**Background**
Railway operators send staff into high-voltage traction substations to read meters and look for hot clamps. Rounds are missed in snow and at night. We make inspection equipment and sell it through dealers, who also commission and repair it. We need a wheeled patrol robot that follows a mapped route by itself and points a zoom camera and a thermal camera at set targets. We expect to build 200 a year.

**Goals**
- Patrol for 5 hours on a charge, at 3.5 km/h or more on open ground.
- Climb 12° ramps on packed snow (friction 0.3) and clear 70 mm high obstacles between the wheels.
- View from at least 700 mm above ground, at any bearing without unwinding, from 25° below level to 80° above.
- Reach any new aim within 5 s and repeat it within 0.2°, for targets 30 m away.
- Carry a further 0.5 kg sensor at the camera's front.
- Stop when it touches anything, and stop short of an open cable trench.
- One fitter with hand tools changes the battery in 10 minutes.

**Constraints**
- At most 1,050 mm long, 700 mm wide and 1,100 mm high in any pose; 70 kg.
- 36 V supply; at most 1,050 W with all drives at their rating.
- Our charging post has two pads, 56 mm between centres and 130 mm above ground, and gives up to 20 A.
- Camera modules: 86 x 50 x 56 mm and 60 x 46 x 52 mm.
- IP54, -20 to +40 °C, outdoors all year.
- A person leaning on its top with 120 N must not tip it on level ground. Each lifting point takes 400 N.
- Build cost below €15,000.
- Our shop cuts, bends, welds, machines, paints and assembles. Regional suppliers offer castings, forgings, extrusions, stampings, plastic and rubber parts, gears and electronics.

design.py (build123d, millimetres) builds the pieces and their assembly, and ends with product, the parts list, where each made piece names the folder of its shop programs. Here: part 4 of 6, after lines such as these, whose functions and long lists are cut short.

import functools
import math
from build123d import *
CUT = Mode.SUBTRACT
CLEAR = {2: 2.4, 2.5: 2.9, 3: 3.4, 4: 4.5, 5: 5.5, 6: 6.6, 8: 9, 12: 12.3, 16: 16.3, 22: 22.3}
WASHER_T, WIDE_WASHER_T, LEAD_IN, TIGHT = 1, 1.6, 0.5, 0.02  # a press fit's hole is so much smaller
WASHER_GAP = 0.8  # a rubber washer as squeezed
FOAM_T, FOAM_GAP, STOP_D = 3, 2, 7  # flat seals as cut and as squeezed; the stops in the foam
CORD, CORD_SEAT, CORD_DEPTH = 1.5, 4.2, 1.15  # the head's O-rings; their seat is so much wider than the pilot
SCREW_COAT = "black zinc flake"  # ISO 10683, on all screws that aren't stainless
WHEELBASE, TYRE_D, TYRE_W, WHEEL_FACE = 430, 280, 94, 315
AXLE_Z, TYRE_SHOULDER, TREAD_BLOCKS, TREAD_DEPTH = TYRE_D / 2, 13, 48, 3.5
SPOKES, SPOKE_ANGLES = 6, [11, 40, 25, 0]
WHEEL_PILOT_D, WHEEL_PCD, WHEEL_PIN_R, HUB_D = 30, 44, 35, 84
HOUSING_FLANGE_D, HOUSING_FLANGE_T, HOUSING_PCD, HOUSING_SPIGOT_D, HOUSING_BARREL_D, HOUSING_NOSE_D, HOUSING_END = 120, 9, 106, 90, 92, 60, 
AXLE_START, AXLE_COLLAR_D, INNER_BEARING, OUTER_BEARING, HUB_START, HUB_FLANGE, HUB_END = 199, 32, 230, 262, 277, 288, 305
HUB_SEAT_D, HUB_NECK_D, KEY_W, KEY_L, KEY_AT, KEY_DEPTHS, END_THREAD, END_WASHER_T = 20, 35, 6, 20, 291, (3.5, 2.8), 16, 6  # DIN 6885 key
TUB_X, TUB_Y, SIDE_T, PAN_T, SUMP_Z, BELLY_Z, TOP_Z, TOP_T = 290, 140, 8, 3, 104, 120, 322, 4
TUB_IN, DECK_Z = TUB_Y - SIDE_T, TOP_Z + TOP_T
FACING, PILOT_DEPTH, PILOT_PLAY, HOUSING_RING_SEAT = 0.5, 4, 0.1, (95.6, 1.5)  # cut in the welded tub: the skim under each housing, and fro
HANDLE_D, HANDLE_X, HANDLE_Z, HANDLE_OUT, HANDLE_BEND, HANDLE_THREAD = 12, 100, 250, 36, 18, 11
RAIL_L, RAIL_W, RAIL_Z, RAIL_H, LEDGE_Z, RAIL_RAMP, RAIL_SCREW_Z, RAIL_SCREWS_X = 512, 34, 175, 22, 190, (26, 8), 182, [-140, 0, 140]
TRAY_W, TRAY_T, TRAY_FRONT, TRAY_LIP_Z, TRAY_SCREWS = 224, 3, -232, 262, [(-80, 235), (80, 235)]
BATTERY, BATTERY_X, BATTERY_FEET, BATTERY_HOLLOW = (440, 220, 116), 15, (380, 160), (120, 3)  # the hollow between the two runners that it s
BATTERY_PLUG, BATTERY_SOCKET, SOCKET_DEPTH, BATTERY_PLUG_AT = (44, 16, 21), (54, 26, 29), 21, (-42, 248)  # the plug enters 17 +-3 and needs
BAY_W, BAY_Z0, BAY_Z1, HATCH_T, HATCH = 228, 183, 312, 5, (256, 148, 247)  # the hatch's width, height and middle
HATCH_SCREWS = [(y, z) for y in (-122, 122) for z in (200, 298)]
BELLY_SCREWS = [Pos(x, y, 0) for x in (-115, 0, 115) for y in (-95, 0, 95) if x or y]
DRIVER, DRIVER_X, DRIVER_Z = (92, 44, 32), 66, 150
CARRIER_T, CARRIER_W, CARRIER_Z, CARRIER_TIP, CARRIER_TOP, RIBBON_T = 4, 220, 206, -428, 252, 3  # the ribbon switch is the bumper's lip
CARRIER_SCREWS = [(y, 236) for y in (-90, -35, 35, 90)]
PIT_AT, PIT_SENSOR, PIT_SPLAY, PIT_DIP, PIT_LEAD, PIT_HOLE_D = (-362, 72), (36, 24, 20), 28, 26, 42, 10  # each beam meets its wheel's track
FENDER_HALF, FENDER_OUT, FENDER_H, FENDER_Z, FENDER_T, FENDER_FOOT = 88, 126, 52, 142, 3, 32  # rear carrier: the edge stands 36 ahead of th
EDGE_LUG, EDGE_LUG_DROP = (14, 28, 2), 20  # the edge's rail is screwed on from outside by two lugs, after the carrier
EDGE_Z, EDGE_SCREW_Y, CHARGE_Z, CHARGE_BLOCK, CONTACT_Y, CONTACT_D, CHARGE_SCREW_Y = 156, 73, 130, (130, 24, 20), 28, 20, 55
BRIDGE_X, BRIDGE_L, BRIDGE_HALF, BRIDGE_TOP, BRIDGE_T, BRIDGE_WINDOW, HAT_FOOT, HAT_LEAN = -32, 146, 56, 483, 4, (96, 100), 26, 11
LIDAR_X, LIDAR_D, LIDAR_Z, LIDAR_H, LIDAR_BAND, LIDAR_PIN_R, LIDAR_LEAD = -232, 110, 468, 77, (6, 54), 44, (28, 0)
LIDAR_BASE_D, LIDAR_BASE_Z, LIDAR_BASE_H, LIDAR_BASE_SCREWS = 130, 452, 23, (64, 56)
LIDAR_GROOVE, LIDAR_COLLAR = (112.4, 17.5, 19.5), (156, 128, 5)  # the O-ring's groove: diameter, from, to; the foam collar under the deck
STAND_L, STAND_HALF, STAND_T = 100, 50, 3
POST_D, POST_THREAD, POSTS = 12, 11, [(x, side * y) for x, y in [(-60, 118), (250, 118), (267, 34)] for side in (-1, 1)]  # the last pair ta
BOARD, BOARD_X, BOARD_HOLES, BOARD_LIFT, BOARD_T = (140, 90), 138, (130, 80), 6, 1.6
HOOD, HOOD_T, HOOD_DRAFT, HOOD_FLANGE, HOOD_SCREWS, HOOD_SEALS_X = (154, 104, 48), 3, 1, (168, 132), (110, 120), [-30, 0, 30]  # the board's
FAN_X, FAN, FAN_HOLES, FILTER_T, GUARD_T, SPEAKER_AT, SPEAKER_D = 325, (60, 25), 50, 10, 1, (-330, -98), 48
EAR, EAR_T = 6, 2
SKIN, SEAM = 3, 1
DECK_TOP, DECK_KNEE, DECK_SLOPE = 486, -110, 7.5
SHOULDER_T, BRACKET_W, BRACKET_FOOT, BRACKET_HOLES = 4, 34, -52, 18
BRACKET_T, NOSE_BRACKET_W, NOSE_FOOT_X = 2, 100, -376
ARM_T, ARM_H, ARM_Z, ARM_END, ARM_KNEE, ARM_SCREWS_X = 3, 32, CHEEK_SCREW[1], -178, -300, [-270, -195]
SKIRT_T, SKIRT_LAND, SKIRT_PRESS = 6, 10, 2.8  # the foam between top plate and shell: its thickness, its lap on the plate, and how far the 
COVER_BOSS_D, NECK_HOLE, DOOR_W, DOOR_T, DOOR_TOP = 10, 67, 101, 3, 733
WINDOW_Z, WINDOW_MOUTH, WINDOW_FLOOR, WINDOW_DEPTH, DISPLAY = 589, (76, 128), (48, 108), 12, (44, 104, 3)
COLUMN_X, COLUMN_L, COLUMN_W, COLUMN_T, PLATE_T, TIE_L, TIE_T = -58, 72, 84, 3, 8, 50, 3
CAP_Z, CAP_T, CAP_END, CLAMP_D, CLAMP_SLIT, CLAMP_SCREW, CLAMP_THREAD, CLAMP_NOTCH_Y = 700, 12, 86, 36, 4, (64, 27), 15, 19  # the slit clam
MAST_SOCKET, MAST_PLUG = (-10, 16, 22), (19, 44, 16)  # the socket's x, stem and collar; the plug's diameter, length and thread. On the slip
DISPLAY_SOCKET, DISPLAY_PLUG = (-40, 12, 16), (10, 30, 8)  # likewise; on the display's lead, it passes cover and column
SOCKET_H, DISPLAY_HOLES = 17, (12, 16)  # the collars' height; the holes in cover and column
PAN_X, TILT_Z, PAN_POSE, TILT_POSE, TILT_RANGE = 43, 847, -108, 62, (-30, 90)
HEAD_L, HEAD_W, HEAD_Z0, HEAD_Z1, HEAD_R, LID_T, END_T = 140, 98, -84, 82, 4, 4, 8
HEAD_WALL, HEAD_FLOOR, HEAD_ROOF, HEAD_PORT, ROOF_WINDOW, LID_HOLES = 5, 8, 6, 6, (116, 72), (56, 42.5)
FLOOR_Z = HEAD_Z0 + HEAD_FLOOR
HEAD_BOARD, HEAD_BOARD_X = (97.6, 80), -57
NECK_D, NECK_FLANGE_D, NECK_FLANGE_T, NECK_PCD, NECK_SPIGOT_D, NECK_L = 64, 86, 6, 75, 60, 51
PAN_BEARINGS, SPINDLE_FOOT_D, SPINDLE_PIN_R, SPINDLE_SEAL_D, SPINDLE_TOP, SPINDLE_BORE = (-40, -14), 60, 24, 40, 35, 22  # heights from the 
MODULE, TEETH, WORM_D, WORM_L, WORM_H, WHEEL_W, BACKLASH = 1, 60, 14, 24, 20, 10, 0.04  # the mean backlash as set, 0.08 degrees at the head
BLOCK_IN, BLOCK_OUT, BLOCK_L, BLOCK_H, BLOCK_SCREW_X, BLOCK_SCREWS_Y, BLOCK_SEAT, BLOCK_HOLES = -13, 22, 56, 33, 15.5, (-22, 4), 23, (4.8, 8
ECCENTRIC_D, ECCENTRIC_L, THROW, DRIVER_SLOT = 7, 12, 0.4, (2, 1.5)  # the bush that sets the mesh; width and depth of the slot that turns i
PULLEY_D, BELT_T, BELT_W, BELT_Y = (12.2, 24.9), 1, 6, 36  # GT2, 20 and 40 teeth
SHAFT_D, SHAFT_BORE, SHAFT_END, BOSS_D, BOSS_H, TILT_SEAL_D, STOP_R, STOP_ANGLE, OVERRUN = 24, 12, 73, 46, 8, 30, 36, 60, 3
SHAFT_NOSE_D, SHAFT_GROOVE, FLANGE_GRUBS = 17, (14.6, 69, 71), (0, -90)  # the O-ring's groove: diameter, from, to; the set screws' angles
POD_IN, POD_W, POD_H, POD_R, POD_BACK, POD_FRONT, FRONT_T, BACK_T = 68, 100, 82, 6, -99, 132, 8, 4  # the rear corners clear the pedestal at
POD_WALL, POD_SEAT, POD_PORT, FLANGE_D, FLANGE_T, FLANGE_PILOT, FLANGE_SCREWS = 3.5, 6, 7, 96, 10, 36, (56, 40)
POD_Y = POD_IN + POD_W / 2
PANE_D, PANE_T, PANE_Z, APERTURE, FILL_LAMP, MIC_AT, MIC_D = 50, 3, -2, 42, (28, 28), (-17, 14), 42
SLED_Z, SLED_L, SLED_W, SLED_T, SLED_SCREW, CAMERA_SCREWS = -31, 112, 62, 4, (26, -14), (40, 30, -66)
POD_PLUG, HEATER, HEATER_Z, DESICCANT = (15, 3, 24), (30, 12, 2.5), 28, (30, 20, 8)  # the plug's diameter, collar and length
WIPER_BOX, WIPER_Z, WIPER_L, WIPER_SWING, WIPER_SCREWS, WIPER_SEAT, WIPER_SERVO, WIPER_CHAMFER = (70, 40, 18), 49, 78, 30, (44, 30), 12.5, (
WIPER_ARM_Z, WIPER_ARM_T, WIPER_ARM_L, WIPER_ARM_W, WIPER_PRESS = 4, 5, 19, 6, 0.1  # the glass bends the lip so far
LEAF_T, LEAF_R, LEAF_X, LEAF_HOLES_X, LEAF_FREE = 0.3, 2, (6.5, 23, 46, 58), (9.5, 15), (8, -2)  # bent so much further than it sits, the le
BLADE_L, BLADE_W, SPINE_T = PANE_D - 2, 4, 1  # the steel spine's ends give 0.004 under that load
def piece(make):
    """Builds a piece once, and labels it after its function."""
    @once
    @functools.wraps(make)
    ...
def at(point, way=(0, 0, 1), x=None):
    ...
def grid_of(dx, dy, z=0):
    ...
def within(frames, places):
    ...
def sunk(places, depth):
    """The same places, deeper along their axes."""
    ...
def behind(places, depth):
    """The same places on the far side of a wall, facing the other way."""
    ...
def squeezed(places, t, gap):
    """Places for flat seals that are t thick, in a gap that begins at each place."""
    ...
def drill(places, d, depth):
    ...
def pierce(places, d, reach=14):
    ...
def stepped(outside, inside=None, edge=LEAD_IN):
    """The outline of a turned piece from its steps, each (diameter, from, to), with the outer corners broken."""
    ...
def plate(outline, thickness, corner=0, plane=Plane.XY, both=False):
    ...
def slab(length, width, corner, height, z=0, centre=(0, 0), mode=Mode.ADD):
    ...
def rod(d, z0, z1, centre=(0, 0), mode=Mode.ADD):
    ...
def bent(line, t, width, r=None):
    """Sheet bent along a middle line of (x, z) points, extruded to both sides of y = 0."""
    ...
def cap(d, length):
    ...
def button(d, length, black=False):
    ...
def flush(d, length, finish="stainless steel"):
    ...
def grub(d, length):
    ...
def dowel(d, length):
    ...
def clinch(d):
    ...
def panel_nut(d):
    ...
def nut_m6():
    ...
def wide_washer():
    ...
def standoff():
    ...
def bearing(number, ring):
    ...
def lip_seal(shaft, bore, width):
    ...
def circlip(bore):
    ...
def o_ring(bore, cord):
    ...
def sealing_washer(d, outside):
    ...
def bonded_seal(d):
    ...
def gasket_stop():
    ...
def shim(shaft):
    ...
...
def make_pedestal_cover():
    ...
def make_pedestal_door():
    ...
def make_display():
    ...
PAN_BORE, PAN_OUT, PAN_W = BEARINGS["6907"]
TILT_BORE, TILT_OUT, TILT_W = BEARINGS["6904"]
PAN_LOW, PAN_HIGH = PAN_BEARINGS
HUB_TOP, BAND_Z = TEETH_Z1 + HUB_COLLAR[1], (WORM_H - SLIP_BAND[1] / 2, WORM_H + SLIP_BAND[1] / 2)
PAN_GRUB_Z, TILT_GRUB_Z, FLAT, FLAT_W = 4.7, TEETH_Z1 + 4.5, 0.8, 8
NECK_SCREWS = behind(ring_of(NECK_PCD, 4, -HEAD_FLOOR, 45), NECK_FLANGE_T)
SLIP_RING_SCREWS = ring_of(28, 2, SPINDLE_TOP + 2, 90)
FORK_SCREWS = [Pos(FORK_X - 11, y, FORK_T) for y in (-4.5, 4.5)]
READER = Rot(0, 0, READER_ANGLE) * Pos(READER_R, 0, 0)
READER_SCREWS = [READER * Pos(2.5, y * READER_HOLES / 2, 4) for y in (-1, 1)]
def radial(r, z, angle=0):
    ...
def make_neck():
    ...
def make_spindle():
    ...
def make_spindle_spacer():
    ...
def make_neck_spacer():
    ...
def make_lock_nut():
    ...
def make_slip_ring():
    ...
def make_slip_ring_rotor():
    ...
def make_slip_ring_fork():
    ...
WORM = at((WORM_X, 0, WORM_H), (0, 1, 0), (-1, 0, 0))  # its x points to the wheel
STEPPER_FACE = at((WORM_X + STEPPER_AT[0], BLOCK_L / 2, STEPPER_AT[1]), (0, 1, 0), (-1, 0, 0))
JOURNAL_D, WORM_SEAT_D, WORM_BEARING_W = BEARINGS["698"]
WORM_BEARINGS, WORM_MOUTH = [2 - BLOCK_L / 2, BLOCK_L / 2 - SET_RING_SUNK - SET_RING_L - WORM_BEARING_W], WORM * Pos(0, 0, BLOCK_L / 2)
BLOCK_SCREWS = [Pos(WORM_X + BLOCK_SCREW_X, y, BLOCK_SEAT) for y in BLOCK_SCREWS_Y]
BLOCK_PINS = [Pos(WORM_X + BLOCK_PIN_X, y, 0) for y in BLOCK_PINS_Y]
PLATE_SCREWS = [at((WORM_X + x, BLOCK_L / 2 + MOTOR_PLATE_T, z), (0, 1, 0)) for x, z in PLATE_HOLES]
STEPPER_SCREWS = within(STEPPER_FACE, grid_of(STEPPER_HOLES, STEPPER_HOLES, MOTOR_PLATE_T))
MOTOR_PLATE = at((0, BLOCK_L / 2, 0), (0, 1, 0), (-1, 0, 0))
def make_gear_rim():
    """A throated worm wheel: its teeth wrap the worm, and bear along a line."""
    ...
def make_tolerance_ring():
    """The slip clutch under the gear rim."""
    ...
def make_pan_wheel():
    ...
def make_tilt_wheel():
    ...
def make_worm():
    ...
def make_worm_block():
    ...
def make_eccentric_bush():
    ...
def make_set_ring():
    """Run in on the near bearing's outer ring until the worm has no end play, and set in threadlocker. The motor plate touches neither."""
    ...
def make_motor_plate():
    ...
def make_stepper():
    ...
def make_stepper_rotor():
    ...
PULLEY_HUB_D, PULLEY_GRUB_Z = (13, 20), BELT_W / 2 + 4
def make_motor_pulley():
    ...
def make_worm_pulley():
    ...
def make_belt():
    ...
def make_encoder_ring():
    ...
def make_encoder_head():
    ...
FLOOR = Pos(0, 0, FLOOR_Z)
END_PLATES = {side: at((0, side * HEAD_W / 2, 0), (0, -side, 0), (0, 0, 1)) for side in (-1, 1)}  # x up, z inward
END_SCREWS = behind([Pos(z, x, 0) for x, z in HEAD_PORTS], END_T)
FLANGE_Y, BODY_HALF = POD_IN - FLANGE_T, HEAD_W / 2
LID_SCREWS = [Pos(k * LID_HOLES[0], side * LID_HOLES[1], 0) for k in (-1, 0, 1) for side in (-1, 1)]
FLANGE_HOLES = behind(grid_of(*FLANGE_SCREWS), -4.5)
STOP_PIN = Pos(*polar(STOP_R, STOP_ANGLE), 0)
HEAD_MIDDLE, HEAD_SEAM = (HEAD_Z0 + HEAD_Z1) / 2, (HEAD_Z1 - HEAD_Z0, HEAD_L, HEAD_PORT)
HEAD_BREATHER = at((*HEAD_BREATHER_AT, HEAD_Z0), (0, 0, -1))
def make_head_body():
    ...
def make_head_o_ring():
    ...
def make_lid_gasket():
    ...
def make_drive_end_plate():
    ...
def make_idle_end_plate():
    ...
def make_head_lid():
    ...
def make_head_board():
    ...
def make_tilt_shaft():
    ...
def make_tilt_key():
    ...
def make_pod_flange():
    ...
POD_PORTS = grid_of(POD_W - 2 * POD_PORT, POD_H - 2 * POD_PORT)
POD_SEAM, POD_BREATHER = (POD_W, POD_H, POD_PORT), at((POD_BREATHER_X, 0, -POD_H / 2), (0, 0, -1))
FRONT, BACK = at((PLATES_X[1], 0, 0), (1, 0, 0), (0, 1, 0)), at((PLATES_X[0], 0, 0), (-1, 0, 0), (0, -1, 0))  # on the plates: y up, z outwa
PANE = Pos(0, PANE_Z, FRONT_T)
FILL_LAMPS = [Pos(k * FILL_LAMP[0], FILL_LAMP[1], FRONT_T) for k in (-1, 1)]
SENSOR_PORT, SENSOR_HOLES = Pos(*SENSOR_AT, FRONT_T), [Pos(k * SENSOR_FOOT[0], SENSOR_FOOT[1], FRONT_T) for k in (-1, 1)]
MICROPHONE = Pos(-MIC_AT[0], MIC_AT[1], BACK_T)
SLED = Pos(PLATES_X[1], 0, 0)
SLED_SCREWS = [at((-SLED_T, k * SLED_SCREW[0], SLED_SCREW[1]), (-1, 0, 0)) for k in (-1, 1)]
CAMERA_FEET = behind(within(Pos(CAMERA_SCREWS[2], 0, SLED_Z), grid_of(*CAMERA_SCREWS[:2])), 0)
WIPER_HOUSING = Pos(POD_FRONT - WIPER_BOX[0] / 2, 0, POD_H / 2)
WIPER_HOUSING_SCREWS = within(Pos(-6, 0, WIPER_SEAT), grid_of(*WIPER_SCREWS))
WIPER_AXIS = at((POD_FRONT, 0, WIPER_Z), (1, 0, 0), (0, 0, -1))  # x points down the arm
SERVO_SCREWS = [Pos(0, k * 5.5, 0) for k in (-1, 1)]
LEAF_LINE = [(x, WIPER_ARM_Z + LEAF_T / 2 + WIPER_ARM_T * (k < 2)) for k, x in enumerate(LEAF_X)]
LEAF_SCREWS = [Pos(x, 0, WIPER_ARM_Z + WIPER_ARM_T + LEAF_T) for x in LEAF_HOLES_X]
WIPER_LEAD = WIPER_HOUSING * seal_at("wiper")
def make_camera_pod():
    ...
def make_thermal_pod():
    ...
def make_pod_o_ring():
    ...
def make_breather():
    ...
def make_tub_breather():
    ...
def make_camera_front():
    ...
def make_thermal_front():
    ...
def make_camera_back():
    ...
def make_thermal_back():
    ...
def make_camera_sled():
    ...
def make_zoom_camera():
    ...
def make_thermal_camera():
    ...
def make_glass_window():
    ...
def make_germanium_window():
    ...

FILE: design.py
@piece
def make_pod_socket():
    return round_socket((SHAFT_BORE - 0.1, 12), POD_PLUG[:2], 12, 8)


@piece
def make_pod_plug():
    return round_plug(POD_PLUG[0], POD_PLUG[2], 12, 8)


def pad(size):
    with BuildPart() as part:
        slab(*size[:2], 2, size[2])
    return part.part


@piece
def make_window_heater():
    return pad(HEATER)


@piece
def make_desiccant():
    return pad(DESICCANT)


@piece
def make_fill_lamp():
    return panel_part(*PANEL_PARTS["Fill lamp"], [(20, 0, 14)])


@piece
def make_sensor_socket():
    return panel_part(*PANEL_PARTS["Sensor socket"], [(16, 0, 5), (13, 5, 14)])


@piece
def make_microphone():
    return panel_part(*PANEL_PARTS["Microphone"], [(MIC_D, 0, 2.5)])


@piece
def make_wiper_housing():
    length, width, height = WIPER_BOX
    shaft = WIPER_HOUSING.inverse() * WIPER_AXIS
    with BuildPart() as housing:
        slab(length, width, 3, height)
        chamfer(housing.edges().group_by(Axis.Z)[-1], WIPER_CHAMFER)
        slab(length - 6, WIPER_SERVO[1] + 5, 2.2, height - 3, mode=CUT)
        drill(WIPER_HOUSING_SCREWS, CLEAR[3], height)
        drill(sunk(WIPER_HOUSING_SCREWS, -height), 6, height)
        drill([shaft], 4.2, 3)
        drill(within(shaft, SERVO_SCREWS), CLEAR[2], 3)
    return housing.part


@piece
def make_wiper_servo():
    length, width, height = WIPER_SERVO
    with BuildPart() as servo:
        slab(height, width, 2, length, -length - 3)
        rod(4.1, -23, -3, mode=CUT)
        rod(9, -22, -14, mode=CUT)
        drill(sunk(SERVO_SCREWS, 3), 2, 5)
    return servo.part


@piece
def make_wiper_shaft():
    return lathe_piece(stepped([(8.8, -21.9, -14.1), (4, -14.1, 9)], edge=0.3))


@piece
def make_wiper_arm():
    with BuildPart() as arm:
        with BuildSketch(Plane.XY.offset(WIPER_ARM_Z)):
            Circle(6)
            SlotCenterPoint((WIPER_ARM_L / 2 - WIPER_ARM_W / 4, 0), (0, 0), WIPER_ARM_W)
            Circle(2, mode=CUT)
        extrude(amount=WIPER_ARM_T)
        drill([radial(6, WIPER_ARM_Z + WIPER_ARM_T / 2, 180)], 3, 6)
        pierce(LEAF_SCREWS, 2)
    return arm.part


@piece
def make_wiper_leaf():
    with BuildPart() as leaf:
        bent(LEAF_LINE, LEAF_T, WIPER_ARM_W, LEAF_R)
        pierce(LEAF_SCREWS, CLEAR[2])
    return leaf.part


@piece
def make_wiper_spine():
    with BuildPart() as spine:
        slab(BLADE_L, BLADE_W, 1, SPINE_T, WIPER_ARM_Z - SPINE_T, (WIPER_L - PANE_D + BLADE_L / 2, 0))
    return spine.part


@piece
def make_wiper_blade():
    half = [(0.25, -WIPER_PRESS), (1, 1.5), (0.3, 1.5), (0.3, 2.1), (BLADE_W / 2, 2.1), (BLADE_W / 2, WIPER_ARM_Z - SPINE_T)]  # lip, the neck that it flips on, and back
    with BuildPart() as blade:
        plate([*half, *((-y, z) for y, z in reversed(half))], BLADE_L, plane=Plane.YZ.offset(WIPER_L - PANE_D))
    return blade.part


# ================================================================ where everything stands
CORNERS = {"front left": (-1, -1), "rear left": (1, -1), "front right": (-1, 1), "rear right": (1, 1)}
AXLES = [at((x * WHEELBASE / 2, -side * FACING, AXLE_Z), (0, side, 0), (1, 0, 0)) for x, side in CORNERS.values()]
HEAD = Pos(PAN_X, 0, TILT_Z) * Rot(0, 0, 180 + PAN_POSE)
TILT = HEAD * Rot(0, -TILT_POSE, 0)
SHAFT = TILT * at((0, 0, 0), (0, 1, 0), (-1, 0, 0))
DRIVES = {"pan": HEAD * FLOOR, "tilt": HEAD * END_PLATES[-1]}
WORM_TURN = {"pan": PAN_POSE * TEETH % 360, "tilt": TILT_POSE * TEETH % 360}  # puts each worm in mesh
TO_BELT = Pos(0, 0, BELT_Y)

# Each list holds (body, place) for the copies of one sub-assembly.
FRAME = [("frame", Location())]
ON_SIDES = [("frame", place) for place in SIDES.values()]
ON_AXLES = [("frame", axle) for axle in AXLES]
ON_MOTORS = [("frame", axle * Rot(0, 0, 90 + 90 * end)) for axle, (end, _) in zip(AXLES, CORNERS.values())]  # the outlets face the drivers
ON_WHEELS = [(f"{corner} wheel", axle * Rot(0, 0, angle)) for corner, axle, angle in zip(CORNERS, AXLES, SPOKE_ANGLES)]
ON_ROTORS = [(f"{corner} rotor", axle) for corner, axle in zip(CORNERS, AXLES)]
ON_FENDER, ON_LIDAR = [("frame", FENDER)], [("frame", LIDAR)]
ON_CONTACTS = [(f"{side} contact", FENDER * CHARGE * place) for side, place in zip(("left", "right"), CONTACTS)]
ON_HOOD, ON_STAYS = [("frame", HOOD_SEAT * Pos(0, 0, FOAM_GAP))], [("frame", p) for p in STAYS]
ON_BRACKETS, ON_ARMS = [("frame", p) for p in SHOULDER_BRACKETS], [("frame", p) for p in ARMS]
ON_SPINDLE, ON_FLOOR, ON_HEAD = [("frame", Pos(PAN_X, 0, TILT_Z + FLOOR_Z))], [("head", DRIVES["pan"])], [("head", HEAD)]
ON_DRIVES = [("head", place) for place in DRIVES.values()]
ON_WORMS = [(f"{axis} worm", place * WORM * Rot(0, 0, WORM_TURN[axis])) for axis, place in DRIVES.items()]
ON_STEPPERS = [(f"{axis} rotor", place * STEPPER_FACE) for axis, place in DRIVES.items()]
ON_ENDS = [("head", HEAD * place) for place in END_PLATES.values()]
ON_END_BEARINGS = [("pods", place) for _, place in ON_ENDS]
ON_SHAFT, ON_TILT_WHEEL = [("pods", SHAFT)], [("pods", SHAFT * Pos(0, 0, -HEAD_W / 2))]
ON_PODS = [("pods", TILT * Pos(0, side * POD_Y, 0)) for side in (-1, 1)]
ON_FLANGES = [("pods", TILT * at((0, side * FLANGE_Y, 0), (0, side, 0), (1, 0, 0))) for side in (-1, 1)]
THERMAL, CAMERA = ON_PODS[:1], ON_PODS[1:]
ON_HUBS, ON_SHAFT_ENDS = ON_SPINDLE + ON_TILT_WHEEL, [(body, place * Pos(0, 0, SHAFT_END - FLANGE_Y)) for body, place in ON_FLANGES]
HEATER_SEAT, LID_Z = behind([FRONT * Pos(0, HEATER_Z, 0)], 0)[0], HEAD_Z1 + FOAM_GAP
ON_WIPER = [("wiper", CAMERA[0][1] * WIPER_AXIS * Rot(0, 0, WIPER_SWING))]

COPIES = []


def fit(role, shape, frames, places=Location()):
    """Copies of a piece at each place in each frame. Their names are kept by role, for the lists in product."""
    copies = []
    for k, (body, frame) in enumerate(frames):
        for place in within(frame, list(places) if isinstance(places, (list, tuple)) else [places]):
            number = sum(c["piece"] == shape.label for c in COPIES) + 1
            COPIES.append({"piece": shape.label, "name": f"{shape.label}-{number}", "role": role, "body": body, "unit": k, "place": place})
            copies.append(place * shape)
    return copies


def up(*heights):
    return [Pos(0, 0, z) for z in heights]


if __name__ == "__main__":
    assembly = Compound(children=[
        # ---- tub
        *fit("pan", make_belly_pan(), FRAME),  # Belly pan
        *fit("sides", make_left_side_plate(), ON_SIDES[:1]),  # Left side plate
        *fit("sides", make_right_side_plate(), ON_SIDES[1:]),  # Right side plate
        *fit("pan nuts", clinch(4), FRAME, behind(on_end(1, HATCH_SCREWS) + within(BELLY, BELLY_SCREWS) + sunk(RESISTOR_SCREWS, EAR_T), PAN_T)),  # Clinch nut M4
        *fit("pan nuts", clinch(5), ON_FENDER, behind(FENDER_FEET, FENDER_T + PAN_T)),  # Clinch nut M5
        *fit("pan nuts", clinch(6), FRAME, behind(on_end(-1, CARRIER_SCREWS), PAN_T)),  # Clinch nut M6
        *fit("glands", gland(), FRAME, GLAND_PLACES),  # Gland
        *fit("gland nuts", panel_nut(12), FRAME, behind(GLAND_PLACES, PAN_T)),  # Panel nut M12
        *fit("handles", make_handle(), ON_SIDES, Pos(0, HANDLE_Z, SIDE_T)),  # Handle
        *fit("handle seals", bonded_seal(6), ON_SIDES, HANDLE_SCREWS),  # Bonded seal M6
        *fit("handle screws", cap(6, 16), ON_SIDES, sunk(HANDLE_SCREWS, -WASHER_T)),  # Cap screw M6x16
        *fit("drivers", make_wheel_driver(), ON_SIDES, DRIVERS),  # Wheel driver
        *fit("driver screws", cap(4, 8), ON_SIDES, within(DRIVERS, ears(DRIVER[0]))),  # Cap screw M4x8
        *fit("resistor", make_brake_resistor(), FRAME, RESISTOR_SEAT),  # Brake resistor
        *fit("resistor screws", cap(4, 8), FRAME, RESISTOR_SCREWS),  # Cap screw M4x8
        *fit("rails", make_rail(), ON_SIDES),  # Rail
        *fit("rail screws", cap(5, 30), ON_SIDES, RAIL_SCREWS),  # Cap screw M5x30
        *fit("buffer", make_tray_buffer(), FRAME, BUFFER),  # Tray buffer
        *fit("buffer screws", cap(5, 10), FRAME, BUFFER_FEET),  # Cap screw M5x10
        *fit("socket", make_battery_socket(), FRAME, SOCKET_SEAT),  # Battery socket
        *fit("socket screws", cap(4, 6), FRAME, within(SOCKET_SEAT, ears(BATTERY_SOCKET[0]))),  # Cap screw M4x6
        *fit("keepers", make_battery_keeper(), ON_SIDES, ACROSS),  # Battery keeper
        *fit("keeper screws", cap(5, 10), ON_SIDES, within(ACROSS, KEEPER_SCREWS)),  # Cap screw M5x10
        *fit("belly gasket", make_belly_gasket(), FRAME, squeezed([BELLY], FOAM_T, FOAM_GAP)),  # Belly gasket
        *fit("belly stops", gasket_stop(), FRAME, within(BELLY, BELLY_SCREWS)),  # Gasket stop
        *fit("belly cover", make_belly_cover(), FRAME, sunk([BELLY], -FOAM_GAP)),  # Belly cover
        *fit("belly seals", bonded_seal(4), FRAME, within(BELLY, sunk(BELLY_SCREWS, -FOAM_GAP - PAN_T))),  # Bonded seal M4
        *fit("belly screws", button(4, 12), FRAME, within(BELLY, sunk(BELLY_SCREWS, -FOAM_GAP - PAN_T - WASHER_T))),  # Button screw M4x12
        # ---- wheel drives
        *fit("housing", make_axle_housing(), ON_AXLES),  # Axle housing
        *fit("housing ring", o_ring(HOUSING_SPIGOT_D, 2), ON_AXLES, up(TUB_Y - 0.75)),  # O ring 90
        *fit("housing screws", cap(6, 16), ON_AXLES, HOUSING_SCREWS),  # Cap screw M6x16
        *fit("inner bearing", bearing("6205", "outer"), ON_AXLES, up(INNER_BEARING)),  # Bearing 6205 outer ring
        *fit("inner bearing", bearing("6205", "inner"), ON_WHEELS, up(INNER_BEARING)),  # Bearing 6205 inner ring
        *fit("outer bearing", bearing("6205", "outer"), ON_AXLES, up(OUTER_BEARING)),  # Bearing 6205 outer ring
        *fit("outer bearing", bearing("6205", "inner"), ON_WHEELS, up(OUTER_BEARING)),  # Bearing 6205 inner ring
        *fit("housing spacer", make_housing_spacer(), ON_AXLES, up(INNER_BEARING + BEARING_W)),  # Housing spacer
        *fit("axle spacer", make_axle_spacer(), ON_WHEELS, up(INNER_BEARING + BEARING_W)),  # Axle spacer
        *fit("axle clip", circlip(BORE_D), ON_AXLES, up(HUB_START)),  # Circlip 52
        *fit("axle seal", lip_seal(HUB_NECK_D, BORE_D, 6), ON_AXLES, up(HOUSING_END - 6)),  # Lip seal 35x52
        *fit("axle", make_axle(), ON_WHEELS),  # Axle
        *fit("key", make_hub_key(), ON_WHEELS),  # Hub key
        *fit("hub", make_hub(), ON_WHEELS),  # Hub
        *fit("hub pin", dowel(6, 24), ON_WHEELS, Pos(WHEEL_PIN_R, 0, RIM_FACE - 24)),  # Dowel 6x24
        *fit("end washer", make_end_washer(), ON_WHEELS, up(HUB_END)),  # End washer
        *fit("end screw", flush(8, 20, SCREW_COAT), ON_WHEELS, up(HUB_END + END_WASHER_T)),  # Countersunk screw M8x20
        *fit("reducer", make_reducer(), ON_AXLES),  # Reducer
        *fit("carrier", make_reducer_carrier(), ON_WHEELS),  # Reducer carrier
        *fit("sun", make_reducer_sun(), ON_ROTORS),  # Reducer sun
        *fit("reducer seals", bonded_seal(5), ON_AXLES, REDUCER_SCREWS),  # Bonded seal M5
        *fit("reducer screws", cap(5, 16), ON_AXLES, sunk(REDUCER_SCREWS, -WASHER_T)),  # Cap screw M5x16
        *fit("motor", make_wheel_motor(), ON_MOTORS),  # Wheel motor
        *fit("rotor", make_wheel_rotor(), ON_ROTORS),  # Wheel rotor
        *fit("motor screws", cap(5, 16), ON_AXLES, MOTOR_SCREWS),  # Cap screw M5x16
        # ---- wheels
        *fit("rim", make_rim(), ON_WHEELS),  # Rim
        *fit("tyre", make_tyre(), ON_WHEELS),  # Tyre
        *fit("bead ring", make_bead_ring(), ON_WHEELS),  # Bead ring
        *fit("lug screws", flush(4, 12), ON_WHEELS, LUG_SCREWS),  # Countersunk screw M4x12
        *fit("wheel screws", button(6, 25), ON_WHEELS, WHEEL_SCREWS),  # Button screw M6x25
        # ---- bumpers and charging contacts
        *fit("front carrier", make_bumper_carrier(), FRAME),  # Bumper carrier
        *fit("front carrier screws", cap(6, 12), FRAME, on_end(-1, CARRIER_SCREWS, CARRIER_T)),  # Cap screw M6x12
        *fit("ribbon", make_ribbon_switch(), FRAME),  # Ribbon switch
        *fit("bumper", make_bumper(), FRAME),  # Bumper
        *fit("pit sensors", make_pit_sensor(), FRAME, PITS),  # Pit sensor
        *fit("pit screws", cap(4, 6), FRAME, within(PITS, ears(PIT_SENSOR[0]))),  # Cap screw M4x6
        *fit("pit grommets", grommet(PIT_HOLE_D, CARRIER_T), FRAME, sunk(PIT_HOLES, CARRIER_T)),  # Grommet 10
        *fit("rear carrier", make_rear_carrier(), ON_FENDER),  # Rear carrier
        *fit("rear carrier screws", cap(5, 10), ON_FENDER, FENDER_FEET),  # Cap screw M5x10
        *fit("edge nuts", clinch(4), ON_FENDER, behind(within(EDGE_SEAT, EDGE_SCREWS), EDGE_LUG[2] + FENDER_T)),  # Clinch nut M4
        *fit("edge", make_contact_edge(), ON_FENDER, EDGE_SEAT),  # Contact edge
        *fit("edge screws", cap(4, 10), ON_FENDER, within(EDGE_SEAT, EDGE_SCREWS)),  # Cap screw M4x10
        *fit("charge block", make_charge_block(), ON_FENDER, CHARGE),  # Charge block
        *fit("charge screws", button(4, 12), ON_FENDER, within(CHARGE, sunk(CHARGE_SCREWS, -FENDER_T))),  # Button screw M4x12
        *fit("contact springs", make_contact_spring(), ON_FENDER, within(CHARGE, CONTACTS)),  # Contact spring
        *fit("contacts", make_charge_contact(), ON_CONTACTS),  # Charge contact
        *fit("contact washers", wide_washer(), ON_CONTACTS, behind(up(0), CHARGE_BLOCK[2])),  # Wide washer M6
        *fit("contact nuts", nut_m6(), ON_CONTACTS, behind(up(0), CHARGE_BLOCK[2] + WIDE_WASHER_T)),  # Nut M6
        # ---- battery
        *fit("tray", make_battery_tray(), FRAME),  # Battery tray
        *fit("tray nuts", clinch(4), FRAME, behind(on_end(1, TRAY_SCREWS, FOAM_GAP), TRAY_T)),  # Clinch nut M4
        *fit("tray nuts", clinch(5), FRAME, DOG_NUTS),  # Clinch nut M5
        *fit("dog", make_tray_stop(), FRAME, DOG),  # Tray stop
        *fit("dog pad", make_stop_pad(), FRAME, DOG * DOG_PAD_SEAT),  # Stop pad
        *fit("dog screws", flush(5, 10), FRAME, within(DOG, DOG_SCREWS)),  # Countersunk screw M5x10
        *fit("battery", make_battery(), FRAME, Pos(BATTERY_X, 0, LEDGE_Z + TRAY_T)),  # Battery
        *fit("battery screws", button(6, 12), FRAME, BATTERY_SCREWS),  # Button screw M6x12
        *fit("hatch gasket", make_hatch_gasket(), FRAME, squeezed([HATCH_SEAT], FOAM_T, FOAM_GAP)),  # Hatch gasket
        *fit("hatch stops", gasket_stop(), FRAME, on_end(1, HATCH_SCREWS)),  # Gasket stop
        *fit("hatch", make_hatch(), FRAME, sunk([HATCH_SEAT], -FOAM_GAP)),  # Hatch
        *fit("hatch seals", bonded_seal(4), FRAME, on_end(1, HATCH_SCREWS + TRAY_SCREWS, FOAM_GAP + HATCH_T)),  # Bonded seal M4
        *fit("hatch screws", button(4, 14), FRAME, on_end(1, HATCH_SCREWS, FOAM_GAP + HATCH_T + WASHER_T)),  # Button screw M4x14
        *fit("hatch screws", button(4, 12), FRAME, on_end(1, TRAY_SCREWS, FOAM_GAP + HATCH_T + WASHER_T)),  # Button screw M4x12
        # ---- top plate and what it carries
        *fit("top", make_top_plate(), FRAME),  # Top plate
        *fit("top screws", cap(4, 12), FRAME, TOP_SCREWS),  # Cap screw M4x12
        *fit("top nuts", clinch(5), FRAME, behind(HAT_NUTS, TOP_T)),  # Clinch nut M5
        *fit("grommets", cable_seal("nose", TOP_T), FRAME, seal_at("nose", TOP_Z)),  # Nose cable seal
        *fit("grommets", cable_seal("drive", TOP_T), FRAME, seal_at("drive", TOP_Z)),  # Drive cable seal
        *fit("grommets", cable_seal("battery", TOP_T), FRAME, seal_at("battery", TOP_Z)),  # Battery cable seal
        *fit("grommets", cable_seal("dock", TOP_T), FRAME, seal_at("dock", TOP_Z)),  # Dock cable seal
        *fit("tub breather", make_tub_breather(), FRAME, TUB_BREATHER),  # Tub breather
        *fit("tub breather nut", panel_nut(12), FRAME, behind([TUB_BREATHER], TOP_T)),  # Panel nut M12
        *fit("standoffs", standoff(), FRAME, within(Pos(BOARD_X, 0, TOP_Z), grid_of(*BOARD_HOLES))),  # Standoff
        *fit("posts", make_deck_post(), FRAME, [Pos(x, y, DECK_Z) for x, y in POSTS]),  # Deck post
        *fit("post seals", bonded_seal(5), FRAME, behind(POST_SCREWS, DECK_TOP - TOP_Z)),  # Bonded seal M5
        *fit("post screws", button(5, 12), FRAME, behind(POST_SCREWS, DECK_TOP - TOP_Z + WASHER_T)),  # Button screw M5x12
        *fit("board", make_controller_board(), FRAME, Pos(BOARD_X, 0, DECK_Z + BOARD_LIFT)),  # Controller board
        *fit("board screws", cap(3, 8), FRAME, within(Pos(BOARD_X, 0, DECK_Z + BOARD_LIFT + BOARD_T), grid_of(*BOARD_HOLES))),  # Cap screw M3x8
        *fit("hood gasket", make_hood_gasket(), FRAME, squeezed([HOOD_SEAT], FOAM_T, FOAM_GAP)),  # Hood gasket
        *fit("hood stops", gasket_stop(), FRAME, within(HOOD_SEAT, HOOD_HOLES)),  # Gasket stop
        *fit("hood", make_board_hood(), ON_HOOD),  # Board hood
        *fit("hood seals", cable_seal("board", HOOD_T), ON_HOOD, HOOD_SEALS),  # Board cable seal
        *fit("hood screws", cap(4, 10), ON_HOOD, sunk(HOOD_HOLES, -HOOD_T)),  # Cap screw M4x10
        *fit("units", make_computer(), FRAME, unit_place("computer")),  # Computer
        *fit("units", make_inertial_unit(), FRAME, unit_place("inertial unit")),  # Inertial unit
        *fit("units", make_network_switch(), FRAME, unit_place("network switch")),  # Network switch
        *fit("units", make_radio(), FRAME, unit_place("radio")),  # Radio
        *fit("units", make_converter_24(), FRAME, unit_place("converter 24")),  # Converter 24
        *fit("units", make_converter_12(), FRAME, unit_place("converter 12")),  # Converter 12
        *fit("units", make_safety_relay(), FRAME, unit_place("safety relay")),  # Safety relay
        *fit("units", make_contactor(), FRAME, unit_place("contactor")),  # Contactor
        *fit("units", make_fuse(), FRAME, unit_place("fuse")),  # Fuse

        *fit("units", make_fuse_block(), FRAME, unit_place("fuse block")),  # Fuse block
        *fit("units", make_charge_diode(), FRAME, [unit_place("dock diode"), unit_place("socket diode")]),  # Charge diode
        *fit("units", make_precharge_unit(), FRAME, unit_place("precharge unit")),  # Precharge unit
        *fit("units", make_distributor(), FRAME, unit_place("distributor")),  # Distributor
        *fit("units", make_inlet_fuse_box(), FRAME, unit_place("inlet fuses")),  # Inlet fuse box
        *fit("units", make_head_fuse_box(), FRAME, unit_place("head fuses")),  # Head fuse box
        *fit("units", make_main_relay(), FRAME, unit_place("main relay")),  # Main relay
        *fit("units", make_brake_chopper(), FRAME, unit_place("chopper")),  # Brake chopper
        *fit("units", make_loudspeaker(), FRAME, Pos(*SPEAKER_AT, DECK_Z)),  # Loudspeaker
        *fit("unit screws", cap(4, 6), FRAME, UNIT_SCREWS),  # Cap screw M4x6
        *fit("filter", make_fan_filter(), FRAME, Pos(FAN_X, 0, DECK_Z)),  # Fan filter
        *fit("fan", make_fan(), FRAME, Pos(FAN_X, 0, DECK_Z + FILTER_T)),  # Fan
        *fit("guard", make_fan_guard(), FRAME, Pos(FAN_X, 0, DECK_Z + FILTER_T + FAN[1])),  # Fan guard
        *fit("fan screws", cap(4, 40), FRAME, within(Pos(FAN_X, 0, DECK_Z + FILTER_T + GUARD_T), FAN_SCREWS)),  # Cap screw M4x40
        *fit("bridge", make_bridge(), FRAME, BRIDGE),  # Bridge
        *fit("bridge nuts", clinch(6), FRAME, behind(FOOT_SCREWS, BRIDGE_T)),  # Clinch nut M6
        *fit("mast socket", make_mast_socket(), FRAME, MAST),  # Mast socket
        *fit("mast nut", panel_nut(MAST_SOCKET[1]), FRAME, behind([MAST], BRIDGE_T)),  # Panel nut M16
        *fit("display socket", make_display_socket(), FRAME, DISPLAY_PORT),  # Display socket
        *fit("display nut", panel_nut(DISPLAY_SOCKET[1]), FRAME, behind([DISPLAY_PORT], BRIDGE_T)),  # Panel nut M12
        *fit("bridge screws", cap(5, 10), FRAME, within(BRIDGE, BRIDGE_FEET)),  # Cap screw M5x10
        *fit("stand", make_lidar_stand(), FRAME, STAND),  # Lidar stand
        *fit("stand screws", cap(5, 10), FRAME, within(STAND, STAND_FEET)),  # Cap screw M5x10
        *fit("lidar grommet", grommet(14, STAND_T), ON_LIDAR, Pos(*LIDAR_LEAD, -STAND_T)),  # Grommet 14
        *fit("lidar base", make_lidar_base(), ON_LIDAR),  # Lidar base
        *fit("lidar base screws", cap(5, 10), ON_LIDAR, behind(grid_of(*LIDAR_BASE_SCREWS), STAND_T)),  # Cap screw M5x10
        *fit("lidar pins", dowel(4, 12), ON_LIDAR, sunk(LIDAR_PINS, 8)),  # Dowel 4x12
        *fit("lidar ring", o_ring(LIDAR_D, CORD), ON_LIDAR, up(sum(LIDAR_GROOVE[1:]) / 2)),  # O ring 110
        *fit("lidar", make_lidar(), ON_LIDAR, up(LIDAR_Z - LIDAR_BASE_Z)),  # Lidar
        *fit("lidar", make_lidar_window(), ON_LIDAR, up(LIDAR_Z - LIDAR_BASE_Z)),  # Lidar window
        *fit("lidar screw", cap(6, 25), ON_LIDAR, Rot(180, 0, 0)),  # Cap screw M6x25
        # ---- brackets and shell
        *fit("brackets", make_shoulder_bracket(), ON_BRACKETS),  # Shoulder bracket
        *fit("bracket nuts", clinch(5), ON_BRACKETS, behind([BRACKET_SCREW], SKIN + SHOULDER_T)),  # Clinch nut M5
        *fit("chin bracket", make_chin_bracket(), FRAME),  # Chin bracket
        *fit("chin nuts", clinch(5), FRAME, behind(CHIN_SCREWS, SKIN + BRACKET_T)),  # Clinch nut M5
        *fit("brow bracket", make_brow_bracket(), FRAME),  # Brow bracket
        *fit("brow nuts", clinch(5), FRAME, behind(BROW_SCREWS, SKIN + BRACKET_T)),  # Clinch nut M5
        *fit("deck bracket", make_deck_bracket(), FRAME),  # Deck bracket
        *fit("deck nuts", clinch(5), FRAME, behind(DECK_SCREWS, SKIN + BRACKET_T)),  # Clinch nut M5
        *fit("bracket screws", cap(4, 6), FRAME, DECK_FEET),  # Cap screw M4x6
        *fit("bracket screws", cap(4, 8), FRAME, SHOULDER_FEET + sunk(NOSE_FEET, -BRACKET_T)),  # Cap screw M4x8
        *fit("arms", make_nose_arm(), ON_ARMS),  # Nose arm
        *fit("arm nuts", clinch(5), ON_ARMS, behind([ARM_SCREW], ARM_T / 2)),  # Clinch nut M5
        *fit("arm screws", button(5, 10), ON_ARMS, ARM_SCREWS),  # Button screw M5x10
        *fit("nose", make_nose(), FRAME),  # Nose
        *fit("nose parts", make_head_lamp(), FRAME, sunk(HEAD_LAMPS, -WASHER_GAP)),  # Head lamp
        *fit("nose washers", sealing_washer(12, 16), FRAME, HEAD_LAMPS + FRONT_SONARS),  # Sealing washer M12
        *fit("nose parts", make_sonar(), FRAME, sunk(FRONT_SONARS, -WASHER_GAP)),  # Sonar
        *fit("nose part nuts", panel_nut(12), FRAME, behind(HEAD_LAMPS + FRONT_SONARS, SKIN)),  # Panel nut M12
        *fit("tail", make_tail(), FRAME),  # Tail
        *fit("tail washers", sealing_washer(12, 16), FRAME, REAR_SONARS),  # Sealing washer M12
        *fit("tail washers", sealing_washer(22, 28), FRAME, SERVICE + RESCUE),  # Sealing washer M22
        *fit("tail parts", make_sonar(), FRAME, sunk(REAR_SONARS, -WASHER_GAP)),  # Sonar
        *fit("tail parts", make_main_switch(), FRAME, sunk(SERVICE, -WASHER_GAP)[0]),  # Main switch
        *fit("tail parts", make_voltmeter(), FRAME, sunk(SERVICE, -WASHER_GAP)[1]),  # Voltmeter
        *fit("tail parts", make_charge_socket(), FRAME, sunk(SERVICE, -WASHER_GAP)[2]),  # Charge socket
        *fit("tail parts", make_reset_button(), FRAME, sunk(RESCUE, -WASHER_GAP)[0]),  # Reset button
        *fit("tail parts", make_release_switch(), FRAME, sunk(RESCUE, -WASHER_GAP)[1]),  # Release switch
        *fit("tail part nuts", panel_nut(12), FRAME, behind(REAR_SONARS, SKIN)),  # Panel nut M12
        *fit("tail part nuts", panel_nut(22), FRAME, behind(SERVICE + RESCUE, SKIN)),  # Panel nut M22
        *fit("tail stay", make_tail_stay(), FRAME),  # Tail stay
        *fit("skirt", make_bay_skirt(), FRAME, [Pos(0, 0, DECK_Z + SKIRT_T / 2) * Rot(turn, 0, 0) for turn in (180, 0)]),  # Bay skirt
        *fit("liners", make_arch_liner(), [("frame", p) for p in LINERS]),  # Arch liner
        *fit("nose strips", make_left_nose_strip(), FRAME),  # Left nose strip
        *fit("nose strips", make_right_nose_strip(), FRAME),  # Right nose strip
        *fit("tail strips", make_left_tail_strip(), FRAME),  # Left tail strip
        *fit("tail strips", make_right_tail_strip(), FRAME),  # Right tail strip
        *fit("left panel", make_left_panel(), FRAME),  # Left panel
        *fit("right panel", make_right_panel(), FRAME),  # Right panel
        *fit("stays", make_panel_stay(), ON_STAYS),  # Panel stay
        *fit("stay screws", cap(4, 6), FRAME, STAY_FEET),  # Cap screw M4x6
        *fit("status lamps", make_status_lamp(), [("frame", p) for p in behind(STATUS_LAMPS, SKIN)]),  # Status lamp
        *fit("shell washers", sealing_washer(5, 10), FRAME, SHELL_SCREWS),  # Sealing washer M5
        *fit("shell screws", button(5, 10, True), FRAME, sunk(SHELL_SCREWS, -WASHER_GAP)),  # Black screw M5x10
        *fit("deck", make_deck(), FRAME),  # Deck
        *fit("deck seal", make_deck_seal(), FRAME),  # Deck seal
        *fit("outlet", make_outlet_filter(), FRAME),  # Outlet filter
        *fit("collar", make_lidar_collar(), FRAME, COLLAR_SEAT),  # Lidar collar
        *fit("deck part washers", sealing_washer(12, 16), FRAME, ANTENNAS),  # Sealing washer M12
        *fit("deck part washers", sealing_washer(22, 28), FRAME, STOP),  # Sealing washer M22
        *fit("deck parts", make_antenna(), FRAME, sunk(ANTENNAS, -WASHER_GAP)),  # Antenna
        *fit("deck parts", make_stop_button(), FRAME, sunk([STOP], -WASHER_GAP)),  # Stop button
        *fit("deck part nuts", panel_nut(12), FRAME, behind(ANTENNAS, SKIN)),  # Panel nut M12
        *fit("deck part nuts", panel_nut(22), FRAME, behind([STOP], SKIN)),  # Panel nut M22
        *fit("deck washers", sealing_washer(5, 10), FRAME, POST_SCREWS + DECK_SCREWS),  # Sealing washer M5
        *fit("deck screws", button(5, 10), FRAME, sunk(POST_SCREWS + DECK_SCREWS, -WASHER_GAP)),  # Button screw M5x10
        # ---- pedestal
        *fit("foot sleeves", foot_sleeve(), FRAME, FOOT_SCREWS),  # Foot sleeve
        *fit("foot gasket", make_foot_gasket(), FRAME, squeezed(up(DECK_TOP), FOAM_T, FOAM_GAP)),  # Foot gasket
        *fit("foot", make_column_foot(), FRAME, up(FOOT_TOP - PLATE_T)),  # Column foot
        *fit("foot pins", dowel(6, 20), FRAME, sunk(FOOT_PINS, BRIDGE_TOP - FOOT_TOP + 20)),  # Dowel 6x20
        *fit("column", make_column(), FRAME, COLUMN),  # Column
        *fit("cap", make_column_cap(), FRAME, up(CAP_Z)),  # Column cap
        *fit("cap pin", dowel(4, 16), FRAME, Pos(PAN_X, 0, CAP_Z + 2) * SPINDLE_PIN),  # Dowel 4x16
        *fit("tie", make_column_tie(), FRAME, TIE),  # Column tie
        *fit("tie nuts", clinch(4), FRAME, behind(LOW_DOOR_SCREWS, DOOR_T + TIE_T)),  # Clinch nut M4
        *fit("mast plug", make_mast_plug(), FRAME, sunk([MAST], -SOCKET_H)),  # Mast plug
        *fit("display plug", make_display_plug(), FRAME, sunk([DISPLAY_PORT], -SOCKET_H)),  # Display plug
        *fit("foot seals", bonded_seal(6), FRAME, sunk(FOOT_SCREWS, BRIDGE_TOP - FOOT_TOP)),  # Bonded seal M6
        *fit("foot screws", cap(6, 25), FRAME, sunk(FOOT_SCREWS, BRIDGE_TOP - FOOT_TOP - WASHER_T)),  # Cap screw M6x25
        *fit("cover", make_pedestal_cover(), FRAME),  # Pedestal cover
        *fit("cover inserts", insert(4, 8), FRAME, COVER_BOSSES),  # Insert M4
        *fit("cover screws", cap(4, 10), FRAME, sunk(COVER_BOSSES, -COLUMN_T)),  # Cap screw M4x10
        *fit("display", make_display(), FRAME, WINDOW * Pos(0, 0, -WINDOW_DEPTH)),  # Display
        *fit("door", make_pedestal_door(), FRAME),  # Pedestal door
        *fit("door screws", button(4, 10, True), FRAME, LOW_DOOR_SCREWS + TOP_DOOR_SCREWS),  # Black screw M4x10
        # ---- pan joint
        *fit("spindle", make_spindle(), ON_SPINDLE),  # Spindle
        *fit("clamp screw", cap(6, 35), FRAME, Pos(0, 0, CAP_Z) * CLAMP),  # Cap screw M6x35
        *fit("neck", make_neck(), ON_FLOOR),  # Neck
        *fit("neck ring", o_ring(NECK_SPIGOT_D, CORD), ON_FLOOR, up(CORD_DEPTH / 2 - HEAD_FLOOR)),  # O ring 60
        *fit("neck screws", cap(4, 12), ON_FLOOR, NECK_SCREWS),  # Cap screw M4x12
        *fit("high bearing", bearing("6907", "outer"), ON_FLOOR, up(PAN_HIGH)),  # Bearing 6907 outer ring
        *fit("high bearing", bearing("6907", "inner"), ON_SPINDLE, up(PAN_HIGH)),  # Bearing 6907 inner ring
        *fit("low bearing", bearing("6907", "outer"), ON_FLOOR, up(PAN_LOW)),  # Bearing 6907 outer ring
        *fit("low bearing", bearing("6907", "inner"), ON_SPINDLE, up(PAN_LOW)),  # Bearing 6907 inner ring
        *fit("neck spacer", make_neck_spacer(), ON_FLOOR, up(PAN_LOW + PAN_W)),  # Neck spacer
        *fit("spindle spacer", make_spindle_spacer(), ON_SPINDLE, up(PAN_LOW + PAN_W)),  # Spindle spacer
        *fit("neck clip", circlip(PAN_OUT), ON_FLOOR, up(PAN_LOW - 2)),  # Circlip 55
        *fit("neck seal", lip_seal(SPINDLE_SEAL_D, PAN_OUT, 7), ON_FLOOR, Pos(0, 0, 7 - NECK_L) * Rot(180, 0, 0)),  # Lip seal 40x55
        *fit("pan shim", shim(PAN_BORE), ON_SPINDLE, up(PAN_HIGH + PAN_W)),  # Shim 35
        *fit("wheels", make_pan_wheel(), ON_SPINDLE),  # Pan wheel
        *fit("pan grub", grub(4, 6), ON_SPINDLE, radial(PAN_BORE / 2 - FLAT + 6, PAN_GRUB_Z)),  # Set screw M4x6
        *fit("lock nut", make_lock_nut(), ON_SPINDLE, up(HUB_TOP)),  # Lock nut
        *fit("slip ring", make_slip_ring(), ON_SPINDLE, up(SPINDLE_TOP)),  # Slip ring
        *fit("slip ring", make_slip_ring_rotor(), ON_FLOOR, up(SPINDLE_TOP)),  # Slip ring rotor
        *fit("slip ring screws", cap(2.5, 6), ON_SPINDLE, SLIP_RING_SCREWS),  # Cap screw M2.5x6
        *fit("fork", make_slip_ring_fork(), ON_FLOOR),  # Slip ring fork
        *fit("fork screws", cap(3, 8), ON_FLOOR, FORK_SCREWS),  # Cap screw M3x8
        # ---- the two worm drives
        *fit("clutch", make_tolerance_ring(), ON_HUBS),  # Tolerance ring
        *fit("gear rim", make_gear_rim(), ON_HUBS),  # Gear rim
        *fit("encoder ring", make_encoder_ring(), ON_HUBS),  # Encoder ring
        *fit("reader", make_encoder_head(), ON_DRIVES, READER),  # Encoder head
        *fit("reader screws", cap(3, 10), ON_DRIVES, READER_SCREWS),  # Cap screw M3x10
        *fit("block", make_worm_block(), ON_DRIVES),  # Worm block
        *fit("block screws", cap(4, 30), ON_DRIVES, BLOCK_SCREWS),  # Cap screw M4x30
        *fit("block pins", dowel(4, 16), ON_DRIVES, sunk(BLOCK_PINS, HEAD_FLOOR)),  # Dowel 4x16
        *fit("eccentric", make_eccentric_bush(), ON_DRIVES, BLOCK_PINS[1] * Pos(0, THROW, 0)),  # Eccentric bush
        *fit("set ring", make_set_ring(), ON_DRIVES, WORM * Pos(0, 0, WORM_BEARINGS[1] + WORM_BEARING_W)),  # Set ring
        *fit("worm", make_worm(), ON_WORMS),  # Worm
        *fit("far bearing", bearing("698", "outer"), ON_DRIVES, WORM * up(*WORM_BEARINGS)[0]),  # Bearing 698 outer ring
        *fit("far bearing", bearing("698", "inner"), ON_WORMS, up(*WORM_BEARINGS)[0]),  # Bearing 698 inner ring
        *fit("near bearing", bearing("698", "outer"), ON_DRIVES, WORM * up(*WORM_BEARINGS)[1]),  # Bearing 698 outer ring
        *fit("near bearing", bearing("698", "inner"), ON_WORMS, up(*WORM_BEARINGS)[1]),  # Bearing 698 inner ring
        *fit("motor plate", make_motor_plate(), ON_DRIVES, MOTOR_PLATE),  # Motor plate
        *fit("plate screws", flush(3, 8), ON_DRIVES, PLATE_SCREWS),  # Countersunk screw M3x8
        *fit("stepper", make_stepper(), ON_DRIVES, STEPPER_FACE),  # Stepper
        *fit("stepper rotor", make_stepper_rotor(), ON_STEPPERS),  # Stepper rotor
        *fit("stepper screws", button(3, 6), ON_DRIVES, STEPPER_SCREWS),  # Button screw M3x6
        *fit("motor pulley", make_motor_pulley(), ON_STEPPERS, up(BELT_Y - BLOCK_L / 2)),  # Motor pulley
        *fit("motor grub", grub(3, 4), ON_STEPPERS, radial(2.5 + 4, BELT_Y - BLOCK_L / 2 + PULLEY_GRUB_Z)),  # Set screw M3x4
        *fit("worm pulley", make_worm_pulley(), ON_WORMS, TO_BELT),  # Worm pulley
        *fit("worm grub", grub(3, 4), ON_WORMS, TO_BELT * radial(JOURNAL_D / 2 + 4, PULLEY_GRUB_Z)),  # Set screw M3x4
        *fit("belt", make_belt(), ON_DRIVES, WORM * TO_BELT),  # Belt
        # ---- head body and tilt joint
        *fit("body", make_head_body(), ON_HEAD),  # Head body
        *fit("head board", make_head_board(), ON_HEAD, at((HEAD_BOARD_X, 0, 0), (1, 0, 0), (0, 1, 0))),  # Head board
        *fit("end ring", make_head_o_ring(), ON_ENDS, Pos(HEAD_MIDDLE, 0, -CORD_DEPTH / 2)),  # Head o ring
        *fit("head breather", make_breather(), ON_HEAD, HEAD_BREATHER),  # Breather
        *fit("drive end", make_drive_end_plate(), ON_ENDS[:1]),  # Drive end plate
        *fit("idle end", make_idle_end_plate(), ON_ENDS[1:]),  # Idle end plate
        *fit("end screws", flush(4, 16), ON_ENDS, END_SCREWS),  # Countersunk screw M4x16
        *fit("tilt bearing", bearing("6904", "outer"), ON_ENDS, up(BOSS_H - TILT_W)),  # Bearing 6904 outer ring
        *fit("tilt bearing", bearing("6904", "inner"), ON_END_BEARINGS, up(BOSS_H - TILT_W)),  # Bearing 6904 inner ring
        *fit("tilt seal", lip_seal(TILT_BORE, TILT_SEAL_D, 5), ON_ENDS, Pos(0, 0, BOSS_H - TILT_W - 0.5) * Rot(180, 0, 0)),  # Lip seal 20x30
        *fit("lid gasket", make_lid_gasket(), ON_HEAD, squeezed(up(HEAD_Z1), FOAM_T, FOAM_GAP)),  # Lid gasket
        *fit("lid stops", gasket_stop(), ON_HEAD, sunk(LID_SCREWS, -HEAD_Z1)),  # Gasket stop
        *fit("lid", make_head_lid(), ON_HEAD, up(LID_Z)),  # Head lid
        *fit("lid desiccant", make_desiccant(), ON_HEAD, behind(up(LID_Z), 0)),  # Desiccant
        *fit("lid screws", flush(4, 12), ON_HEAD, sunk(LID_SCREWS, -LID_Z - LID_T)),  # Countersunk screw M4x12
        *fit("shaft", make_tilt_shaft(), ON_SHAFT),  # Tilt shaft
        *fit("tilt key", make_tilt_key(), ON_SHAFT),  # Tilt key
        *fit("tilt shim", shim(TILT_BORE), ON_END_BEARINGS, up(BOSS_H)),  # Shim 20
        *fit("wheels", make_tilt_wheel(), ON_TILT_WHEEL),  # Tilt wheel
        *fit("tilt grub", grub(4, 6), ON_TILT_WHEEL, radial(TILT_BORE / 2 - FLAT + 6, TILT_GRUB_Z, 180)),  # Set screw M4x6
        *fit("pod sockets", make_pod_socket(), ON_SHAFT_ENDS),  # Pod socket
        *fit("pod plugs", make_pod_plug(), ON_SHAFT_ENDS, up(POD_PLUG[1])),  # Pod plug
        # ---- pods
        *fit("shaft ring", o_ring(SHAFT_GROOVE[0] - 0.1, CORD), ON_FLANGES, up(sum(SHAFT_GROOVE[1:]) / 2 - FLANGE_Y)),  # O ring 14.5
        *fit("flange ring", o_ring(FLANGE_PILOT, CORD), ON_FLANGES, up(FLANGE_T + CORD_DEPTH / 2)),  # O ring 36
        *fit("flange", make_pod_flange(), ON_FLANGES),  # Pod flange
        *fit("flange screws", cap(4, 12), ON_FLANGES, FLANGE_HOLES),  # Cap screw M4x12
        *fit("flange grub", grub(5, 10), ON_FLANGES, [radial(SHAFT_NOSE_D / 2 - FLAT + 10, FLANGE_T / 2, angle) for angle in FLANGE_GRUBS]),  # Set screw M5x10
        *fit("stop pin", dowel(4, 12), ON_FLANGES[:1], STOP_PIN * Pos(0, 0, -4)),  # Dowel 4x12
        *fit("thermal pod", make_thermal_pod(), THERMAL),  # Thermal pod
        *fit("camera pod", make_camera_pod(), CAMERA),  # Camera pod
        *fit("front ring", make_pod_o_ring(), ON_PODS, sunk([FRONT], -CORD_DEPTH / 2)),  # Pod o ring
        *fit("back ring", make_pod_o_ring(), ON_PODS, sunk([BACK], -CORD_DEPTH / 2)),  # Pod o ring
        *fit("pod breather", make_breather(), ON_PODS, POD_BREATHER),  # Breather
        *fit("thermal front", make_thermal_front(), THERMAL, FRONT),  # Thermal front
        *fit("camera front", make_camera_front(), CAMERA, FRONT),  # Camera front
        *fit("front screws", flush(4, 16), ON_PODS, within(FRONT, sunk(POD_PORTS, -FRONT_T))),  # Countersunk screw M4x16
        *fit("thermal pane", make_germanium_window(), THERMAL, FRONT * PANE),  # Germanium window
        *fit("camera pane", make_glass_window(), CAMERA, FRONT * PANE),  # Glass window
        *fit("heaters", make_window_heater(), ON_PODS, HEATER_SEAT),  # Window heater
        *fit("lamp washers", sealing_washer(12, 16), CAMERA, within(FRONT, [*FILL_LAMPS, SENSOR_PORT])),  # Sealing washer M12
        *fit("fill lamps", make_fill_lamp(), CAMERA, within(FRONT, sunk(FILL_LAMPS, -WASHER_GAP))),  # Fill lamp
        *fit("sensor socket", make_sensor_socket(), CAMERA, within(FRONT, sunk([SENSOR_PORT], -WASHER_GAP))),  # Sensor socket
        *fit("sled", make_camera_sled(), ON_PODS, SLED),  # Camera sled
        *fit("sled screws", cap(3, 10), ON_PODS, within(SLED, SLED_SCREWS)),  # Cap screw M3x10
        *fit("thermal camera", make_thermal_camera(), THERMAL, SLED),  # Thermal camera
        *fit("camera camera", make_zoom_camera(), CAMERA, SLED),  # Zoom camera
        *fit("camera screws", button(3, 8), ON_PODS, within(SLED, sunk(CAMERA_FEET, -SLED_T))),  # Button screw M3x8
        *fit("thermal back", make_thermal_back(), THERMAL, BACK),  # Thermal back
        *fit("camera back", make_camera_back(), CAMERA, BACK),  # Camera back
        *fit("desiccant", make_desiccant(), ON_PODS, behind([BACK * Pos(0, -DESICCANT[1], 0)], 0)),  # Desiccant
        *fit("back screws", button(4, 12, True), ON_PODS, within(BACK, sunk(POD_PORTS, -BACK_T))),  # Black screw M4x12
        *fit("microphone washer", sealing_washer(12, 16), THERMAL, BACK * MICROPHONE),  # Sealing washer M12
        *fit("microphone", make_microphone(), THERMAL, sunk([BACK * MICROPHONE], -WASHER_GAP)),  # Microphone
        *fit("microphone nut", panel_nut(12), THERMAL, behind([BACK * MICROPHONE], BACK_T)),  # Panel nut M12
        # ---- wiper
        *fit("wiper grommet", cable_seal("wiper", POD_WALL), CAMERA, sunk([WIPER_LEAD], POD_WALL)),  # Wiper cable seal
        *fit("wiper housing", make_wiper_housing(), CAMERA, WIPER_HOUSING),  # Wiper housing
        *fit("wiper screws", cap(3, 16), CAMERA, within(WIPER_HOUSING, WIPER_HOUSING_SCREWS)),  # Cap screw M3x16
        *fit("servo", make_wiper_servo(), CAMERA, WIPER_AXIS),  # Wiper servo
        *fit("servo screws", cap(2, 6), CAMERA, within(WIPER_AXIS, SERVO_SCREWS)),  # Cap screw M2x6
        *fit("servo shaft", make_wiper_shaft(), ON_WIPER),  # Wiper shaft
        *fit("wiper arm", make_wiper_arm(), ON_WIPER),  # Wiper arm

        *fit("wiper grub", grub(3, 4), ON_WIPER, radial(6, WIPER_ARM_Z + WIPER_ARM_T / 2, 180)),  # Set screw M3x4
        *fit("leaf", make_wiper_leaf(), ON_WIPER),  # Wiper leaf
        *fit("leaf screws", cap(2, 4), ON_WIPER, LEAF_SCREWS),  # Cap screw M2x4
        *fit("spine", make_wiper_spine(), ON_WIPER),  # Wiper spine
        *fit("blade", make_wiper_blade(), ON_WIPER),  # Wiper blade
    ])

    # ============================================================ pieces
    BLACK, GLOSS, WHITE, BRIGHT, CHAMPAGNE = "#1b1b1e paint", "#202126 paint", "#f1f1ee paint", "aluminium", "#c4b9a0 paint"
